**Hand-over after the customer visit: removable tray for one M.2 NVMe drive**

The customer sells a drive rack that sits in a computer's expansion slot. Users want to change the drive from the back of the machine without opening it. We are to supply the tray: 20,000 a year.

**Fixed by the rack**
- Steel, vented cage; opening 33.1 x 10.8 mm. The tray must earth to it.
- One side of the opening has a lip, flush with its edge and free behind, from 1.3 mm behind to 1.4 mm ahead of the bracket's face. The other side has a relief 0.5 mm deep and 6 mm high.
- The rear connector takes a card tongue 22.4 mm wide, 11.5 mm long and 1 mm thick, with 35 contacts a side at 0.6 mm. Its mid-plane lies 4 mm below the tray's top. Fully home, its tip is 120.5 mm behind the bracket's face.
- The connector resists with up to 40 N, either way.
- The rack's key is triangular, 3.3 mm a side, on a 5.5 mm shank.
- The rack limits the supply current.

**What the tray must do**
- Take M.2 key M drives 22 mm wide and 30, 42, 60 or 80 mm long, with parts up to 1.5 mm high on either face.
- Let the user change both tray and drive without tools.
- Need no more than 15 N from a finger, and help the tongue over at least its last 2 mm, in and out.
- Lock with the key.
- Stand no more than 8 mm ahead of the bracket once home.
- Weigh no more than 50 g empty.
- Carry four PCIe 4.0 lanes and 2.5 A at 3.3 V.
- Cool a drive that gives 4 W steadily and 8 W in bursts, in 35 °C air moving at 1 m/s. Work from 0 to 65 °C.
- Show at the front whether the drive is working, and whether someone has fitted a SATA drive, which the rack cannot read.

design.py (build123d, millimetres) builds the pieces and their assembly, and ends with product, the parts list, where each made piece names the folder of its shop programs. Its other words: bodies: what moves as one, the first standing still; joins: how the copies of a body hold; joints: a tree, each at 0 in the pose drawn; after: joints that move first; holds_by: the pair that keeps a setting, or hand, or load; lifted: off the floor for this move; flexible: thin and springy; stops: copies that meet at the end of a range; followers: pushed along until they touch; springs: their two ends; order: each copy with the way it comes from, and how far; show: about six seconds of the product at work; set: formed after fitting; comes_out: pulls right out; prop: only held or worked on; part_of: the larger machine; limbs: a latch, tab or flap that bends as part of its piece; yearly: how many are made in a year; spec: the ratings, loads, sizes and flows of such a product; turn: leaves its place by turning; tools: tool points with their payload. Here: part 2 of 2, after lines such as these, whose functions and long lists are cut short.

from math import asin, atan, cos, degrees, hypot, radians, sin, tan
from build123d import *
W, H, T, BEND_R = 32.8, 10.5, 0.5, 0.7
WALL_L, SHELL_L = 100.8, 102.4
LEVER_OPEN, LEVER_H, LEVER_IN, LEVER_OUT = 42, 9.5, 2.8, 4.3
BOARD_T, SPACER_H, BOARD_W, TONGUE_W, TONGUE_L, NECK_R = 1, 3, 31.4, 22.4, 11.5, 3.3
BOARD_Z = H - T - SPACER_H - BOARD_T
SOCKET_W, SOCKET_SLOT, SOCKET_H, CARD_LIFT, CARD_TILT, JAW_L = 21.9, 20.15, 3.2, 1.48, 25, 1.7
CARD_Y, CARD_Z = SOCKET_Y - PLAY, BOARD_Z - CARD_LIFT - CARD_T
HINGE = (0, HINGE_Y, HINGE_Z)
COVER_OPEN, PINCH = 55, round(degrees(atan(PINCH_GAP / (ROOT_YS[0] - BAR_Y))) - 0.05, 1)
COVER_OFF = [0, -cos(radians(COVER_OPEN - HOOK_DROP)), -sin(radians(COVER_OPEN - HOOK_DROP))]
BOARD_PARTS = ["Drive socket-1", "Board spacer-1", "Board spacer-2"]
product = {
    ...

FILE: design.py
    "order": [
        {"put": ["Bezel-1"]},
        {"put": ["Friction ring-1"], "from": [0, 1, 0], "travel": 10},
        {"put": ["Lock cam-1"], "from": [0, 1, 0], "travel": 10},
        {"put": ["E-clip-1"], "path": [[-3, 0, 0], [0, -10, 0]]},
        {"put": ["Lever spring-1"], "from": [0, 1, 0], "travel": 10},
        {"put": ["Lever-1"], "from": [-sin(radians(LEVER_OPEN)), cos(radians(LEVER_OPEN)), 0], "travel": 10},
        {"put": ["Pivot pin-1"], "from": [0, 0, 1], "travel": 12},
        {"put": ["Finger comb-1"], "from": [0, -1, 0], "travel": 10},
        {"group": "chassis", "steps": [
            {"put": ["Shell-1"]},
            {"put": ["Light pipe-1"], "turn": {"at": [W / 2, SHELL_L, 0], "axis": [0, 0, -1], "angle": 7}, "from": [0, 0, -1], "travel": 15}]},
        {"put": ["@chassis"], "path": [[0, -14, 0], [0, 0, 12]]},
        {"put": ["Bezel screw-1", "Bezel screw-2"], "path": [[0, -8, 0], [0, 0, -10]]},
        {"put": ["Cover pin-1"], "from": [-1, 0, 0], "travel": 34},
        {"put": ["Insulating film-1"], "from": [0, 0, -1], "travel": 15},
        {"group": "board", "steps": [
            {"put": ["Adapter board-1"]},
            {"put": BOARD_PARTS[1:], "from": [0, 0, 1], "travel": 5},
            {"put": BOARD_PARTS[:1], "from": [0, 0, -1], "travel": 5}]},
        {"put": ["@board"], "from": [0, 0, -1], "travel": 15},
        {"put": ["Board screw-1", "Board screw-2"], "from": [0, 0, 1], "travel": 8},
        {"put": ["Rear block-1"], "from": [0, 0, -1], "travel": 12},
        {"put": ["Support pad-1", "Support pad-2"], "from": [0, 0, -1], "travel": 15},
        {"put": ["Support shim-1", "Support shim-2"], "from": [0, 0, -1], "travel": 15},
        {"put": ["Retainer-1"], "from": [0, 0, -1], "travel": 15},
        {"put": ["Drive-1"], "turn": {"at": [0, CARD_Y + JAW_L, CARD_Z], "axis": [-1, 0, 0], "angle": CARD_TILT},
         "from": [0, cos(radians(CARD_TILT)), -sin(radians(CARD_TILT))], "travel": 20},
        {"group": "lid", "steps": [{"put": ["Cover-1"]}, {"put": ["Thermal pad-1"], "from": [0, 0, 1], "travel": 8}]},
        {"put": ["@lid"], "turn": {"at": HINGE, "axis": [1, 0, 0], "angle": COVER_OPEN}, "from": COVER_OFF, "travel": 15},
    ],
    "show": [{"move": {"lever": -LEVER_OPEN}, "seconds": 1}, {"move": {"lock": 90}, "seconds": 0.6}, {"light": True, "seconds": 0.8},
             {"move": {"lock": 0}, "seconds": 0.6}, {"move": {"lever": 0}, "seconds": 0.6},
             {"move": {"near latch": PINCH, "far latch": PINCH}, "seconds": 0.4}, {"move": {"cover.turn": COVER_OPEN}, "seconds": 1.2}, {"move": {"cover.turn": 0}, "seconds": 1},
             {"move": {"near latch": 0, "far latch": 0}, "seconds": 0.3}],
    "spec": {"size": [34, None, 12], "grams": 36, "volts": 3.3, "watts": 8, "celsius": [0, 65],
             "mates": [["Drive-1", "M.2 card"]],
             "loads": [{"joint": "lever", "newtons": 15}, {"on": "Adapter board-1", "newtons": 40, "way": [0, 1, 0], "at": [0, -TONGUE_L, BOARD_Z + BOARD_T / 2]}],
             "swap": {"pull": [0, 1, 0], "grip": "Lever-1", "release": "lever", "tools": False}},  # if locked, it takes the rack's key
}
